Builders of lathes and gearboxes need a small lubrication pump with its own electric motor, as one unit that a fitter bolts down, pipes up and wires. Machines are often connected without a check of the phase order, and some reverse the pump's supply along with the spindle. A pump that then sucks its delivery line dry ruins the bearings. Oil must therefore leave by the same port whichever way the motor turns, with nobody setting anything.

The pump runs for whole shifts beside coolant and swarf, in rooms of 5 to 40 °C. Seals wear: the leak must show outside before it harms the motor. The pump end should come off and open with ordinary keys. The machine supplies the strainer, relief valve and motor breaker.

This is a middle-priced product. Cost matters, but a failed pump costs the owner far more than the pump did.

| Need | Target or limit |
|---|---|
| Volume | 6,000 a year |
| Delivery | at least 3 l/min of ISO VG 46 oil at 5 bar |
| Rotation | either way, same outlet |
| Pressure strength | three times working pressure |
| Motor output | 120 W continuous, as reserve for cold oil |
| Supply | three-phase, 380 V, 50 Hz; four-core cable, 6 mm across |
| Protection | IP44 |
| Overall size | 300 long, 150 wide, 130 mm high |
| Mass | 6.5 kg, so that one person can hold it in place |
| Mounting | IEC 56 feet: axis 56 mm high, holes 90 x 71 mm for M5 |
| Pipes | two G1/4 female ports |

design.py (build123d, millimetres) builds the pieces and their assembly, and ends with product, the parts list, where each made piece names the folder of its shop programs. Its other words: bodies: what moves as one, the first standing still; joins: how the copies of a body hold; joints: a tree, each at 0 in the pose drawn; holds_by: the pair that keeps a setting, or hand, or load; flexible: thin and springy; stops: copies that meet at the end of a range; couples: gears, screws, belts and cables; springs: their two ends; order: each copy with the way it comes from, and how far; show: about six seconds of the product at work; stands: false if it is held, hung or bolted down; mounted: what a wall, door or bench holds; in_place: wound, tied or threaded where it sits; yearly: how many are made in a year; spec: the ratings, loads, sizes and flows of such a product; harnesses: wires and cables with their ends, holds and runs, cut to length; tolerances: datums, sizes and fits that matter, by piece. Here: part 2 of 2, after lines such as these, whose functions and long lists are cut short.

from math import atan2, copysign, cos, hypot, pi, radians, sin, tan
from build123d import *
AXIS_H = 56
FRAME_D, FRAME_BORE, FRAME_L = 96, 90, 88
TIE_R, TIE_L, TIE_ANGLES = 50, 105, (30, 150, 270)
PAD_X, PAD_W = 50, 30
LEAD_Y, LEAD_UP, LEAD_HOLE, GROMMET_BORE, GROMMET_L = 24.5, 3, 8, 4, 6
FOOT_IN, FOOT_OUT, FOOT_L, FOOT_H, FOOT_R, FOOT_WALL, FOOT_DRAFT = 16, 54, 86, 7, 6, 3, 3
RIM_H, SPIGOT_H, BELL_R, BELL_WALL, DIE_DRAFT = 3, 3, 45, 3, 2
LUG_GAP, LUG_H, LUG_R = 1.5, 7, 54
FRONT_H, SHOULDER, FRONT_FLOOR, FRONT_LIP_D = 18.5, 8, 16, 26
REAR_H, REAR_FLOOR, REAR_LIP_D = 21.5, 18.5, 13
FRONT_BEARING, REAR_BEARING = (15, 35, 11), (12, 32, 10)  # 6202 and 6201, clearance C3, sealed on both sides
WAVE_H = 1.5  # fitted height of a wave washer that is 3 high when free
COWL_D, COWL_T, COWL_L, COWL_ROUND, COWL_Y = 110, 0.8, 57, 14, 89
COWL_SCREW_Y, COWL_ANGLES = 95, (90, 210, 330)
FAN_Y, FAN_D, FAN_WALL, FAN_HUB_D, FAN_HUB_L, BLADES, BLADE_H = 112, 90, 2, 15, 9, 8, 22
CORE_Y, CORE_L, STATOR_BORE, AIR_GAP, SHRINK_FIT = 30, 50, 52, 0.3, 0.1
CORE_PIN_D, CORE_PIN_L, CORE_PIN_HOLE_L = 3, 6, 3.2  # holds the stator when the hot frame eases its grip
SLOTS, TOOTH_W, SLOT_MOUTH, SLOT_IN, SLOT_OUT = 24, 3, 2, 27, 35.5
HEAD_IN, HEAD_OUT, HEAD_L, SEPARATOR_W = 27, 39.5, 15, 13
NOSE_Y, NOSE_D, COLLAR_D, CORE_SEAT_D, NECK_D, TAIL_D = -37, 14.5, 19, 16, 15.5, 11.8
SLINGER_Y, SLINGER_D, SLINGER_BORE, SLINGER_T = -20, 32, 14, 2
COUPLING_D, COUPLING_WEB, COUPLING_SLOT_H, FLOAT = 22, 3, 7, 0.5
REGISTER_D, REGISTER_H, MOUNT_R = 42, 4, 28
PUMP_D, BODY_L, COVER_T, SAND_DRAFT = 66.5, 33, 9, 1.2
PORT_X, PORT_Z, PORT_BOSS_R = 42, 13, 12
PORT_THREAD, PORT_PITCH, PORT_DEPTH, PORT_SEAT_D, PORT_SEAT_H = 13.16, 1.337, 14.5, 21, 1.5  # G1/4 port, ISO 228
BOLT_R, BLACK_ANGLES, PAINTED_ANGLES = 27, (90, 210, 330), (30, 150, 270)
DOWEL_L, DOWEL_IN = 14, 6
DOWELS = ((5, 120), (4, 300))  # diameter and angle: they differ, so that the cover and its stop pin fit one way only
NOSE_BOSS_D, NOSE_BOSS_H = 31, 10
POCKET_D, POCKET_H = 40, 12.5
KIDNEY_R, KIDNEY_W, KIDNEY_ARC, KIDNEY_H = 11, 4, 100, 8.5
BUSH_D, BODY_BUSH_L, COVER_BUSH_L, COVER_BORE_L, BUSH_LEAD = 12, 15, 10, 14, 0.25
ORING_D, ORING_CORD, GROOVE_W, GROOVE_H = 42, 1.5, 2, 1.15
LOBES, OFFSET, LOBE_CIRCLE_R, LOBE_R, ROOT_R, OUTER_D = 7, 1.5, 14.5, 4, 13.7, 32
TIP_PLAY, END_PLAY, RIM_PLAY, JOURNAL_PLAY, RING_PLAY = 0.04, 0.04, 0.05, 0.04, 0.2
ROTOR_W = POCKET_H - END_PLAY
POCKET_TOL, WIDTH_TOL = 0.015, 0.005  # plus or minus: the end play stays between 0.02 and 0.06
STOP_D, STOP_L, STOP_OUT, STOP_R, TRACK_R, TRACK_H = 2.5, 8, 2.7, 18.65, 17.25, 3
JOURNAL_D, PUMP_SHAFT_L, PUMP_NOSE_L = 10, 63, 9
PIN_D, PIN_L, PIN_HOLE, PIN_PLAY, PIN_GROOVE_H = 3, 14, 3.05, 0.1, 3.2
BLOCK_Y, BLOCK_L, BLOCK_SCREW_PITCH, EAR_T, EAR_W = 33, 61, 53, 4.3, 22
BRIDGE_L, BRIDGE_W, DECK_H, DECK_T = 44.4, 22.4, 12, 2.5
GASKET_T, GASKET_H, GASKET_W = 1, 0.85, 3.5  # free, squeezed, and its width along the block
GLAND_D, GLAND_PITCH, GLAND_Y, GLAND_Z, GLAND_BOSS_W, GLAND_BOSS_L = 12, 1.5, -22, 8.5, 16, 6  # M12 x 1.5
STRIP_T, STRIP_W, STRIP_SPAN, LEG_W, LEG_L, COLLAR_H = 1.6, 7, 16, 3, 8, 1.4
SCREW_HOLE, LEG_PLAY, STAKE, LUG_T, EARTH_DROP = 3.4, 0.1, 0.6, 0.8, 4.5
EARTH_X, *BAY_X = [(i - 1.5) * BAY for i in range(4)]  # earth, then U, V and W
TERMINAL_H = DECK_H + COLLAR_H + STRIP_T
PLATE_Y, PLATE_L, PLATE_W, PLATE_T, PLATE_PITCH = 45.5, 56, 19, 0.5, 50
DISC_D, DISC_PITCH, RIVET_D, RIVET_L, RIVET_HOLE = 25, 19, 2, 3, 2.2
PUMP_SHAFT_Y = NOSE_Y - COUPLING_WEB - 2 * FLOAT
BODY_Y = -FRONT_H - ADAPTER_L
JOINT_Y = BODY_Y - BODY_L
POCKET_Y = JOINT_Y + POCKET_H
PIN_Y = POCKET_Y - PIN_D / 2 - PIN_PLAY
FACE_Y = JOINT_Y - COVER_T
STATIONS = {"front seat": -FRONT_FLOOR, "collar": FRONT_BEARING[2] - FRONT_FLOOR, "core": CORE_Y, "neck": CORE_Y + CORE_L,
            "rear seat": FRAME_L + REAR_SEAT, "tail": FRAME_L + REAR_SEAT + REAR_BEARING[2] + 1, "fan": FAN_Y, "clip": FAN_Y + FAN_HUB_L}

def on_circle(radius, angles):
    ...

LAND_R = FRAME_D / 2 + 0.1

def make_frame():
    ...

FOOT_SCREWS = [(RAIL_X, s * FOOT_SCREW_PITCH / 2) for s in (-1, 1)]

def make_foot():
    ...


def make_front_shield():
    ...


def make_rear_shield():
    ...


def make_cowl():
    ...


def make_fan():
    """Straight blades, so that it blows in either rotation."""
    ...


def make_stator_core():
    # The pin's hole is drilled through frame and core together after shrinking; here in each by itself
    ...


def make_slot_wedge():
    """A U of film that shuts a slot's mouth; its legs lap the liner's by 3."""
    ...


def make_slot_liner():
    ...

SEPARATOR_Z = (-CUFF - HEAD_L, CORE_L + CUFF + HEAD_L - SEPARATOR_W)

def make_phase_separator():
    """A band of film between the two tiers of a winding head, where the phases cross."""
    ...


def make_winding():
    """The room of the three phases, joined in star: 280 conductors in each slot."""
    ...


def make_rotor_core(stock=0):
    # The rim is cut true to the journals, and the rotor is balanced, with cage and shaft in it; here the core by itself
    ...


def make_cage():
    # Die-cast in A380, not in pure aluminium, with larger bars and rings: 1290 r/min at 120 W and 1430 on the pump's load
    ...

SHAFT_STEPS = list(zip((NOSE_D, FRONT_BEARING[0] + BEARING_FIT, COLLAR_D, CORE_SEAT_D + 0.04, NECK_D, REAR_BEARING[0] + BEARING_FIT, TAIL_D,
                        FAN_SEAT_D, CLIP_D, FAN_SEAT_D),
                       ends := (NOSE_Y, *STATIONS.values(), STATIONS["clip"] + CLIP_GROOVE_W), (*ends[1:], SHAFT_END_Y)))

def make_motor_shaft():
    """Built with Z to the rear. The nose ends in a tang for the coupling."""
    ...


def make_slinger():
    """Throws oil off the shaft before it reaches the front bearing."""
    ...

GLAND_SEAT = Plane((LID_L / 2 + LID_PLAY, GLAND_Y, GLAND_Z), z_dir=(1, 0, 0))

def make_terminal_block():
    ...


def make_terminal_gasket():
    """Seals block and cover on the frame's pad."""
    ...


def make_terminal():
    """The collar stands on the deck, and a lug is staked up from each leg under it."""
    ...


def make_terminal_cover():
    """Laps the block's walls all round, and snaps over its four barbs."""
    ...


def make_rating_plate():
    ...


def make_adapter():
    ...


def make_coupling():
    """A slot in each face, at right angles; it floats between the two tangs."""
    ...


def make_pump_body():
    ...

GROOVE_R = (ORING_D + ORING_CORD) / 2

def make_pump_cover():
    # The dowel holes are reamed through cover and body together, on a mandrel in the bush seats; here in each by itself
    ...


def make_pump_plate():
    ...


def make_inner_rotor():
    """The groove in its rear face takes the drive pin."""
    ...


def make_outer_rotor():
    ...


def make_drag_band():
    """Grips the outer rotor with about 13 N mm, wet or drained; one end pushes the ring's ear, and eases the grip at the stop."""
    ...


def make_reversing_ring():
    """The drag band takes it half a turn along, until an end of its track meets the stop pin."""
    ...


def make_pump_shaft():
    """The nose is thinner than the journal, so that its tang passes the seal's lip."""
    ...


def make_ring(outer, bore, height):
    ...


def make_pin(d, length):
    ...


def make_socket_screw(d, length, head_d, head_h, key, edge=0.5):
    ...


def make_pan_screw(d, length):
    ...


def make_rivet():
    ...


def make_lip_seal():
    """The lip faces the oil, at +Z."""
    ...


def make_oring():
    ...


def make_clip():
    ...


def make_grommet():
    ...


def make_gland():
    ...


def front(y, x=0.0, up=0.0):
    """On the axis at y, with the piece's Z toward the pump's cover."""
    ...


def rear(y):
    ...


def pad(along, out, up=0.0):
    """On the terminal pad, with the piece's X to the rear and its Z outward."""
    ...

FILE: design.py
def side(along, out):
    """The same, on the gasket."""
    return pad(along, GASKET_H + out)


def on_cowl(out):
    return [rear(COWL_SCREW_Y) * Rot(0, 0, a) * Pos(COWL_D / 2 + out, 0) * Rot(0, 90, 0) for a in COWL_ANGLES]


if __name__ == "__main__":
    liner, terminal, rivet, separator = make_slot_liner(), make_terminal(), make_rivet(), make_phase_separator()
    large_dowel, dowel = [front(JOINT_Y + DOWEL_IN, *on_circle(BOLT_R, [angle])[0]) * make_pin(d, DOWEL_L) for d, angle in DOWELS]
    washer4, washer3, lock_washer = make_ring(9, 4.3, 0.8), make_ring(7, 3.2, 0.5), make_ring(7.6, 4.1, 0.9)
    small_washer, lock_washer3 = make_ring(8, 4.3, 0.5), make_ring(6.2, 3.1, 0.8)
    tie_screw, screw4, screw3, block_screw = make_pan_screw(4, TIE_L), make_pan_screw(4, 8), make_pan_screw(3, 6), make_pan_screw(4, 10)
    foot_screw, toothed5, wedge = make_socket_screw(5, 12, 9.5, 2.75, 3, edge=2.3), make_ring(10, 5.3, 0.6), make_slot_wedge()
    black_screw, painted_screw = make_socket_screw(6, 55, 10, 6, 5), make_socket_screw(6, 20, 10, 6, 5)
    mount_screw, plug = make_socket_screw(5, 12, 8.5, 5, 4), make_socket_screw(PORT_THREAD, 12, 18, 3, 6)
    foot, feet = make_foot(), [Location((0, FRAME_L / 2, 0), (0, 0, a)) for a in (0, 180)]
    under_feet = [place * Location((*p, FOOT_H - FOOT_WALL), (180, 0, 0)) for place in feet for p in FOOT_SCREWS]
    in_shield = [rear(BELL_WALL - FRONT_H) * Pos(*p) for p in on_circle(MOUNT_R, PAINTED_ANGLES)]
    stator, rotors = front(CORE_Y + CORE_L), POCKET_Y - END_PLAY / 2
    ears, earth = (-BLOCK_SCREW_PITCH / 2, BLOCK_SCREW_PITCH / 2), pad(EARTH_X, 0, -EARTH_DROP)
    on_lugs = [front(-LUG_GAP - LUG_H, *p) for p in on_circle(TIE_R, TIE_ANGLES)]
    assembly = Compound(children=[
        front(0) * make_frame(),  # Frame-1
        *[place * foot for place in feet],  # Foot
        *[place * toothed5 for place in under_feet],  # Toothed washer
        *[place * Pos(0, 0, 0.6) * foot_screw for place in under_feet],  # Foot screw
        stator * make_stator_core(),  # Stator core-1
        *[stator * Rot(0, 0, i * 360 / SLOTS) * liner for i in range(SLOTS)],  # Slot liner
        *[stator * Rot(0, 0, i * 360 / SLOTS) * wedge for i in range(SLOTS)],  # Slot wedge
        Location((0, CORE_Y + CORE_L / 2, AXIS_H + LAND_R - CORE_PIN_L)) * make_ring(CORE_PIN_D, 1.8, CORE_PIN_L),  # Stator pin-1
        stator * make_winding(),  # Winding-1
        *[stator * Pos(0, 0, z) * separator for z in SEPARATOR_Z],  # Phase separator
        stator * make_rotor_core(),  # Rotor core-1
        stator * make_cage(),  # Cage-1
        rear(0) * make_motor_shaft(),  # Motor shaft-1
        rear(STATIONS["front seat"]) * make_ring(21.4, FRONT_BEARING[0], FRONT_BEARING[2]),  # Front bearing inner-1
        rear(STATIONS["front seat"]) * make_ring(FRONT_BEARING[1], 21.5, FRONT_BEARING[2]),  # Front bearing outer-1
        rear(STATIONS["rear seat"]) * make_ring(18.4, REAR_BEARING[0], REAR_BEARING[2]),  # Rear bearing inner-1
        rear(STATIONS["rear seat"]) * make_ring(REAR_BEARING[1], 18.5, REAR_BEARING[2]),  # Rear bearing outer-1
        front(FRAME_L + REAR_FLOOR) * make_ring(31, 25, WAVE_H),  # Wave washer-1
        front(0) * make_front_shield(),  # Front shield-1
        rear(FRAME_L) * make_rear_shield(),  # Rear shield-1
        *[place * Pos(0, 0, 0.9) * tie_screw for place in on_lugs],  # Tie screw
        front(SLINGER_Y) * make_slinger(),  # Slinger-1
        rear(FAN_Y) * make_fan(),  # Fan-1
        rear(STATIONS["clip"]) * Rot(0, 0, -90) * make_clip(),  # Fan clip-1
        rear(COWL_Y) * make_cowl(),  # Cowl-1
        *[place * washer4 for place in on_cowl(0)],  # Washer
        *[place * lock_washer for place in on_cowl(0.8)],  # Lock washer
        *[place * screw4 for place in on_cowl(1.7)],  # Screw
        *[place * lock_washer for place in on_lugs],  # Lock washer
        pad(LEAD_Y - BLOCK_Y, 0, LEAD_UP) * make_grommet(),  # Grommet-1
        earth * make_ring(8, 4.3, 0.5),  # Toothed lock washer-1
        earth * Pos(0, 0, 0.5) * lock_washer,  # Lock washer-7
        earth * Pos(0, 0, 1.4) * screw4,  # Earth screw-1
        pad(0, 0) * make_terminal_gasket(),  # Terminal gasket-1
        side(0, 0) * make_terminal_block(),  # Terminal block-1
        side(0, 0) * GLAND_SEAT.location * make_gland(),  # Cable gland-1
        *[side(x, DECK_H + COLLAR_H) * terminal for x in BAY_X],  # Terminal
        *[side(x, TERMINAL_H + LUG_T) * washer3 for x in BAY_X],  # Terminal washer
        *[side(x, TERMINAL_H + LUG_T + 0.5) * lock_washer3 for x in BAY_X],  # Terminal lock washer
        *[side(x, TERMINAL_H + LUG_T + 1.3) * screw3 for x in BAY_X],  # Terminal screw
        *[side(x, EAR_T) * small_washer for x in ears],  # Block washer
        *[side(x, EAR_T + 0.5) * block_screw for x in ears],  # Block screw
        side(0, 0) * make_terminal_cover(),  # Terminal cover-1
        Location((0, PLATE_Y, AXIS_H + LAND_R)) * make_rating_plate(),  # Rating plate-1
        *[Location((0, PLATE_Y + s * PLATE_PITCH / 2, AXIS_H + LAND_R + PLATE_T)) * rivet for s in (-1, 1)],  # Rivet
        front(-FRONT_H) * make_adapter(),  # Adapter-1
        *[place * toothed5 for place in in_shield],  # Toothed washer
        *[place * Pos(0, 0, 0.6) * mount_screw for place in in_shield],  # Adapter screw
        front(BODY_Y) * make_pump_body(),  # Pump body-1
        rear(POCKET_Y + BUSH_LEAD) * make_ring(BUSH_D, JOURNAL_D, BODY_BUSH_L),  # Body bush-1
        front(BODY_Y + REGISTER_H) * make_lip_seal(),  # Lip seal-1
        front(PUMP_SHAFT_Y) * make_pump_shaft(),  # Pump shaft-1
        front(NOSE_Y + COUPLING_SLOT_H - FLOAT) * make_coupling(),  # Coupling-1
        Location((0, PIN_Y, AXIS_H - PIN_L / 2)) * make_pin(PIN_D, PIN_L),  # Drive pin-1
        front(rotors) * make_inner_rotor(),  # Inner rotor-1
        front(rotors, 0, -OFFSET) * make_outer_rotor(),  # Outer rotor-1
        front(rotors - 0.15, 0, -OFFSET) * make_drag_band(),  # Drag band-1
        front(rotors) * make_reversing_ring(),  # Reversing ring-1
        front(JOINT_Y) * make_pump_cover(),  # Pump cover-1
        front(JOINT_Y - BUSH_LEAD) * make_ring(BUSH_D, JOURNAL_D, COVER_BUSH_L),  # Cover bush-1
        front(JOINT_Y + STOP_OUT, STOP_R) * make_pin(STOP_D, STOP_L),  # Stop pin-1
        front(JOINT_Y - GROOVE_H / 2) * make_oring(),  # O-ring-1
        large_dowel,  # Large dowel-1
        dowel,  # Dowel-1
        *[front(FACE_Y, *p) * painted_screw for p in on_circle(BOLT_R, PAINTED_ANGLES)],  # Cover screw
        *[front(FACE_Y, *p) * black_screw for p in on_circle(BOLT_R, BLACK_ANGLES)],  # Pump screw
        *[Location((s * (PORT_X - PORT_SEAT_H), BODY_Y - PORT_Z, AXIS_H), (0, s * 90, 0)) * plug for s in (-1, 1)],  # Port plug
        front(FACE_Y - NOSE_BOSS_H) * make_pump_plate(),  # Pump plate-1
        *[front(FACE_Y - NOSE_BOSS_H - PLATE_T, s * DISC_PITCH / 2) * rivet for s in (-1, 1)],  # Rivet
    ])

GREY, YELLOW = "#68707e paint", "#f0b90f paint"


def made(name, material, finish, **more):
    return {name: {"folder": name.lower().replace(" ", "_"), "material": material, "finish": finish, **more}}


def copies(name, *numbers):
    return [f"{name}-{n}" for n in numbers]


def thread(d, pitch, start, end):
    return {"male": True, "d": d, "pitch": pitch, "from": [0, 0, start], "to": [0, 0, end]}


def put(*names, way=(0, -1, 0), travel=30):
    return {"put": list(names), "from": list(way), "travel": travel}


def lead(n, net, colour, length, along, up):
    """From the winding through the grommet, under the deck and round its lower edge to a ring lug on terminal n; crimped after threading."""
    y, base = BLOCK_Y + BAY_X[n], PAD_X + GASKET_H
    coil = {"on": "Winding-1", "by": "lead", "at": [HEAD_OUT, LEAD_Y + along, AXIS_H + LEAD_UP + up], "out": [1, 0, 0]}
    lug = {"on": f"Terminal screw-{n + 1}", "by": "ring M3", "at": [base + TERMINAL_H, y, AXIS_H], "out": [0, 0, -1], "row": [1, 0, 0], "fitted_in_place": True}
    way = [[base + 1, *coil["at"][1:]], [base + 4, y - n, AXIS_H - 8], [base + 9, y - n, AXIS_H - 18]]
    return {"name": f"Lead {net}", "after": "@block", "ends": {"coil": coil, "lug": lug},
            "runs": [["coil", length, *way, "lug"]], "wires": [[net, "coil.1", "lug.1", f"AWG22 {colour} PTFE 600 V", 0.48]]}


BACK, RIGHT, LEFT, ABOVE, BELOW = (0, 1, 0), (1, 0, 0), (-1, 0, 0), (0, 0, 1), (0, 0, -1)
LINERS, WEDGES = [copies(name, *range(1, SLOTS + 1)) for name in ("Slot liner", "Slot wedge")]
PORT_MOUTH = PORT_X - PORT_SEAT_H - PORT_DEPTH - 1  # just inside the shipping plugs
RADIAL = [(-x, 0, z) for x, z in on_circle(1, COWL_ANGLES)]

product = {
    "name": "Reversible gerotor lubrication pump with motor",
    "yearly": 6000,
    "pieces": {
        **made("Frame", "aluminium 6063-T6", GREY),
        **made("Foot", "aluminium A380", GREY),
        **made("Front shield", "aluminium A380", GREY),
        **made("Rear shield", "aluminium A380", GREY),
        **made("Cowl", "steel DC01", GREY),
        **made("Fan", "PP", "black plastic"),
        **made("Stator core", "electrical steel M400-50A", "steel"),
        **made("Slot liner", "polyester film", "white plastic", flexible=True),
        **made("Slot wedge", "polyester film", "white plastic", flexible=True),
        **made("Phase separator", "polyester film", "white plastic", flexible=True),
        **made("Winding", "copper winding", "copper"),
        **made("Rotor core", "electrical steel M400-50A", "steel"),
        **made("Cage", "aluminium A380", "aluminium"),
        **made("Motor shaft", "steel C45", "steel"),
        **made("Slinger", "rubber NBR", "black rubber"),
        **made("Coupling", "sintered steel", "steel"),
        **made("Terminal gasket", "rubber NBR", "black rubber"),
        **made("Terminal block", "PA6 V0", "white plastic"),
        **made("Terminal", "brass C260", "tin", set=True),
        **made("Terminal cover", "PC V0", "clear white plastic"),
        **made("Rating plate", "aluminium 1050-H14", "aluminium"),
        **made("Adapter", "cast iron", "cast iron"),
        **made("Pump body", "cast iron", YELLOW),
        **made("Pump cover", "cast iron", YELLOW),
        **made("Pump plate", "aluminium 1050-H14", "#4a4848 paint"),
        **made("Pump shaft", "case-hardening steel 16MnCr5", "steel"),
        **made("Inner rotor", "sintered steel", "steel"),
        **made("Outer rotor", "sintered steel", "steel"),
        **made("Reversing ring", "sintered steel", "steel"),
        **made("Drag band", "spring steel", "steel", flexible=True),
        "Front bearing inner": {"bought": "BEARING 6202"},
        "Front bearing outer": {"bought": "BEARING 6202"},
        "Rear bearing inner": {"bought": "BEARING 6201"},
        "Rear bearing outer": {"bought": "BEARING 6201"},
        "Wave washer": {"bought": "wave washer 25 x 31, free height 3, 90 N", "material": "spring steel", "finish": "blackened steel", "grams": 1},
        "Fan clip": {"bought": "circlip DIN 471 10 x 1", "material": "spring steel", "finish": "blackened steel", "flexible": True},
        "Tie screw": {"bought": "motor through bolt M4 x 105, pan head", "material": "bolt steel 23MnB4", "finish": "zinc steel",
                      "threads": [thread(4, 0.7, 20 - TIE_L, -TIE_L)]},
        "Screw": {"bought": "ISO7045 M4x8"},
        "Block screw": {"bought": "ISO7045 M4x10"},
        "Foot screw": {"bought": "ISO7380 M5x12"},
        "Toothed washer": {"bought": "toothed lock washer DIN 6797 A, 5 mm", "material": "spring steel", "finish": "zinc steel"},
        "Terminal screw": {"bought": "ISO7045 M3x6"},
        "Washer": {"bought": "ISO7089 M4"},
        "Terminal washer": {"bought": "ISO7089 M3"},
        "Block washer": {"bought": "small washer ISO 7092, 4 mm", "material": "mild steel S235", "finish": "zinc steel"},
        "Terminal lock washer": {"bought": "spring lock washer DIN 127, 3 mm", "material": "spring steel", "finish": "zinc steel"},
        "Lock washer": {"bought": "spring lock washer DIN 127, 4 mm", "material": "spring steel", "finish": "zinc steel"},
        # The supply's earth lug goes straight on the frame, between this screw's two washers
        "Earth screw": {"bought": "ISO7045 M4x8"},
        "Toothed lock washer": {"bought": "toothed lock washer DIN 6797 A, 4 mm", "material": "spring steel", "finish": "zinc steel"},
        "Grommet": {"bought": "cable grommet, bore 4, for an 8 mm hole in a 6 mm wall", "material": "rubber NBR", "finish": "black rubber"},
        "Cable gland": {"bought": "cable gland M12 x 1.5, IP68, grips cables of 3 to 6.5", "material": "PA6", "finish": "white plastic",
                        "threads": [thread(GLAND_D, GLAND_PITCH, 0, -GLAND_BOSS_L)]},
        "Rivet": {"bought": "grooved drive rivet ISO 8746 2 x 3", "material": "mild steel S235", "finish": "zinc steel"},
        "Adapter screw": {"bought": "ISO4762 M5x12"},
        # Cover screws and plugs are bought bare and painted with the closed pump; here each has its finish
        "Cover screw": {"bought": "ISO4762 M6x20", "finish": YELLOW},
        "Pump screw": {"bought": "ISO4762 M6x55", "finish": "blackened steel"},
        # The plugs are for shipping: the fitter takes them out and screws the pipes in
        "Port plug": {"bought": "screw plug DIN 908 G1/4", "material": "mild steel S235", "finish": YELLOW, "threads": [thread(PORT_THREAD, PORT_PITCH, 0, -12)]},
        "Body bush": {"bought": "plain bush 10 x 12 x 15", "material": "phosphor bronze", "finish": "bronze"},
        "Cover bush": {"bought": "plain bush 10 x 12 x 10", "material": "phosphor bronze", "finish": "bronze"},
        "Lip seal": {"bought": "shaft lip seal 10 x 22 x 7 NBR", "material": "rubber NBR", "finish": "black rubber"},
        "O-ring": {"bought": "ORING 42x1.5", "material": "rubber NBR"},
        "Drive pin": {"bought": "hardened dowel pin ISO 8734 3 x 14", "material": "bearing steel 100Cr6", "finish": "steel"},
        "Stop pin": {"bought": "hardened dowel pin ISO 8734 2.5 x 8", "material": "bearing steel 100Cr6", "finish": "steel"},
        "Stator pin": {"bought": "slotted spring pin ISO 8752 3 x 6", "material": "spring steel", "finish": "blackened steel"},
        "Dowel": {"bought": "ISO2338 4x14"},
        "Large dowel": {"bought": "ISO2338 5x14"},
    },
    "bodies": {
        "frame": ["Frame-1"],
        "shaft": ["Motor shaft-1", "Rotor core-1", "Cage-1", "Front bearing inner-1", "Rear bearing inner-1", "Fan-1", "Fan clip-1",
                  "Slinger-1", "Coupling-1", "Pump shaft-1", "Drive pin-1", "Inner rotor-1"],
        "ring": ["Reversing ring-1", "Drag band-1"],
        "outer rotor": ["Outer rotor-1"],
    },
    "joins": [
        # The stator is shrunk in, and the cage is cast into its core
        ["Stator core-1", "Frame-1", "press"], ["Stator pin-1", "Frame-1", "press"],
        ["Cage-1", "Rotor core-1", "overmould"], ["Rotor core-1", "Motor shaft-1", "press"],
        # The impregnating varnish bonds winding and insulation
        *[[liner, "Stator core-1", "glue"] for liner in LINERS], *[[wedge, liner, "glue"] for wedge, liner in zip(WEDGES, LINERS)],
        *[["Winding-1", film, "glue"] for film in LINERS + copies("Phase separator", 1, 2)],
        ["Fan-1", "Motor shaft-1", "press"], ["Slinger-1", "Motor shaft-1", "press"],
        ["Front bearing inner-1", "Motor shaft-1", "press"], ["Rear bearing inner-1", "Motor shaft-1", "press"],
        ["Grommet-1", "Frame-1", "press"], *[[t, "Terminal block-1", "stake"] for t in copies("Terminal", 1, 2, 3)],
        ["Terminal cover-1", "Terminal block-1", "snap"],
        *[[r, "Frame-1", "press"] for r in copies("Rivet", 1, 2)], *[[r, "Pump cover-1", "press"] for r in copies("Rivet", 3, 4)],
        ["Body bush-1", "Pump body-1", "press"], ["Lip seal-1", "Pump body-1", "press"], ["Cover bush-1", "Pump cover-1", "press"],
        ["Stop pin-1", "Pump cover-1", "glue"], ["Dowel-1", "Pump body-1", "press"], ["Large dowel-1", "Pump body-1", "press"],
    ],
    # The shaft runs in the bearings and bushes of the frame. It is hinged on the ring, about the same axis,
    # so that one ratio holds for the rotors wherever the ring stands
    "joints": [
        {"name": "reverse", "type": "hinge", "on": "frame", "moves": "ring", "at": [0, POCKET_Y, AXIS_H], "axis": [0, -1, 0], "range": [-180, 0], "holds_by": "load"},
        {"name": "shaft", "type": "hinge", "on": "ring", "moves": "shaft", "at": [0, 0, AXIS_H], "axis": [0, -1, 0]},
        {"name": "outer", "type": "hinge", "on": "ring", "moves": "outer rotor", "at": [0, POCKET_Y, AXIS_H - OFFSET], "axis": [0, -1, 0]},
    ],
    "stops": [{"joint": "reverse", "at": end, "between": ["Reversing ring-1", "Stop pin-1"]} for end in (-180, 0)],
    "couples": [{"follows": "outer", "drive": "shaft", "ratio": (LOBES - 1) / LOBES, "between": ["Outer rotor-1", "Inner rotor-1"]}],
    "springs": [{"copy": "Wave washer-1", "from": ["frame", [0, FRAME_L + REAR_FLOOR, AXIS_H]], "to": ["frame", [0, FRAME_L + REAR_FLOOR - WAVE_H, AXIS_H]]}],
    "harnesses": [lead(0, "U", "brown", 62, -0.7, -0.6), lead(1, "V", "black", 66, 0.7, -0.6), lead(2, "W", "grey", 74, 0, 0.8)],
    "order": [
        put("Frame-1"),
        # Wedges and separators go in together with the coils; here before and after them
        {"group": "stator", "steps": [put("Stator core-1"), put(*LINERS, travel=60), put(*WEDGES, travel=60), {"put": ["Winding-1"], "in_place": "wound"},
                                      put("Phase separator-1", way=BACK), put("Phase separator-2")]},
        put("@stator", way=BACK, travel=90), put("Stator pin-1", way=ABOVE),
        put("Foot-1", "Foot-2", way=BELOW), put(*copies("Toothed washer", 1, 2, 3, 4), way=BELOW), put(*copies("Foot screw", 1, 2, 3, 4), way=BELOW),
        put("Grommet-1", "Terminal gasket-1", way=RIGHT),
        {"group": "block", "steps": [put("Terminal block-1"), put(*copies("Terminal", 1, 2, 3), way=RIGHT), put("Cable gland-1", way=BACK)]},
        put("@block", way=RIGHT),
        put(*copies("Block washer", 1, 2), *copies("Terminal washer", 1, 2, 3), "Toothed lock washer-1", way=RIGHT),
        put(*copies("Terminal lock washer", 1, 2, 3), "Lock washer-7", way=RIGHT),
        put(*copies("Block screw", 1, 2), *copies("Terminal screw", 1, 2, 3), "Earth screw-1", way=RIGHT),
        put("Terminal cover-1", way=RIGHT),
        {"group": "drive end", "steps": [put("Front shield-1"), put("Adapter-1"), put(*copies("Toothed washer", 5, 6, 7), way=BACK, travel=40),
                                         put(*copies("Adapter screw", 1, 2, 3), way=BACK, travel=40)]},
        put("@drive end"),
        {"group": "rotor", "steps": [put("Rotor core-1"), put("Cage-1"), put("Motor shaft-1", travel=120),
                                     put("Front bearing inner-1", "Front bearing outer-1", travel=50),
                                     put("Rear bearing inner-1", "Rear bearing outer-1", way=BACK, travel=40)]},
        put("@rotor", way=BACK, travel=160),
        put("Wave washer-1", way=BACK), put("Rear shield-1", way=BACK, travel=50),
        put(*copies("Lock washer", 4, 5, 6), travel=60), put(*copies("Tie screw", 1, 2, 3), travel=165),
        put("Slinger-1", travel=45), put("Fan-1", way=BACK), put("Fan clip-1", way=BACK), put("Cowl-1", way=BACK, travel=50),
        *[put(f"{name}-{n + 1}", way=way, travel=15) for n, way in enumerate(RADIAL) for name in ("Washer", "Lock washer", "Screw")],
        put("Rating plate-1", way=ABOVE), put(*copies("Rivet", 1, 2), way=ABOVE),
        {"group": "pump", "steps": [
            put("Pump body-1"), put("Body bush-1", "Dowel-1", "Large dowel-1", travel=40), put("Lip seal-1", way=BACK),
            {"group": "spindle", "steps": [put("Pump shaft-1"), put("Drive pin-1", way=ABOVE)]},
            {"group": "ring", "steps": [put("Outer rotor-1"), put("Drag band-1", way=BACK), put("Reversing ring-1")]},
            put("@spindle", travel=80), put("Inner rotor-1"), put("@ring"),
            {"group": "cover", "steps": [put("Pump cover-1"), put("Cover bush-1", "Stop pin-1", "O-ring-1", way=BACK)]},
            put("@cover"), put(*copies("Cover screw", 1, 2, 3), travel=40),
            put("Port plug-1", way=LEFT), put("Port plug-2", way=RIGHT), put("Pump plate-1"), put(*copies("Rivet", 3, 4))]},
        put("Coupling-1", travel=35), put("@pump", travel=40), put(*copies("Pump screw", 1, 2, 3), travel=75),
    ],
    "show": [{"move": {"shaft": 840}, "seconds": 2.5, "steady": True}, {"move": {"reverse": -180}, "seconds": 1},
             {"move": {"shaft": 0}, "seconds": 2.5, "steady": True}],
    "tolerances": {
        "Pump body": {"datums": [[0, GROOVE_R, BODY_L], [0, BUSH_D / 2, PORT_Z]],
                      "features": [{"at": [0, KIDNEY_R, BODY_L - POCKET_H], "place": POCKET_TOL}]},
        **{name: {"datums": [[0, -r, 0]], "features": [{"at": [0, -r, ROTOR_W], "place": WIDTH_TOL}]}
           for name, r in (("Inner rotor", JOURNAL_D), ("Outer rotor", ROOT_R), ("Reversing ring", STOP_R))},
        "Motor shaft": {"features": [{"at": [d / 2, 0, (start + end) / 2], "size": "js5"} for d, start, end in (SHAFT_STEPS[1], SHAFT_STEPS[5])]},
        "together": [["Pump body", "Pump cover"]],
    },
    "stands": False, "mounted": ["Foot-1", "Foot-2"],
    "spec": {
        # Motor breaker, supply cable (4 x 0.75 mm2) and relief valve belong to the machine that is oiled
        "volts": 380, "watts": 120, "ip": 44,
        "mates": [*[["Pump body-1", "G1/4 port", [s * (PORT_X - PORT_SEAT_H), BODY_Y - PORT_Z, AXIS_H], [s, 0, 0]] for s in (-1, 1)],
                  ["Foot-1", "IEC 56 feet"]],
        "loads": [{"joint": "shaft", "newton_metres": 0.89}, {"in": "Pump body-1", "bar": 5}],
        "flows": [{"of": "oil", "bar": 5, "in": [-PORT_MOUTH, BODY_Y - PORT_Z, AXIS_H], "out": [PORT_MOUTH, BODY_Y - PORT_Z, AXIS_H]}],
    },
}
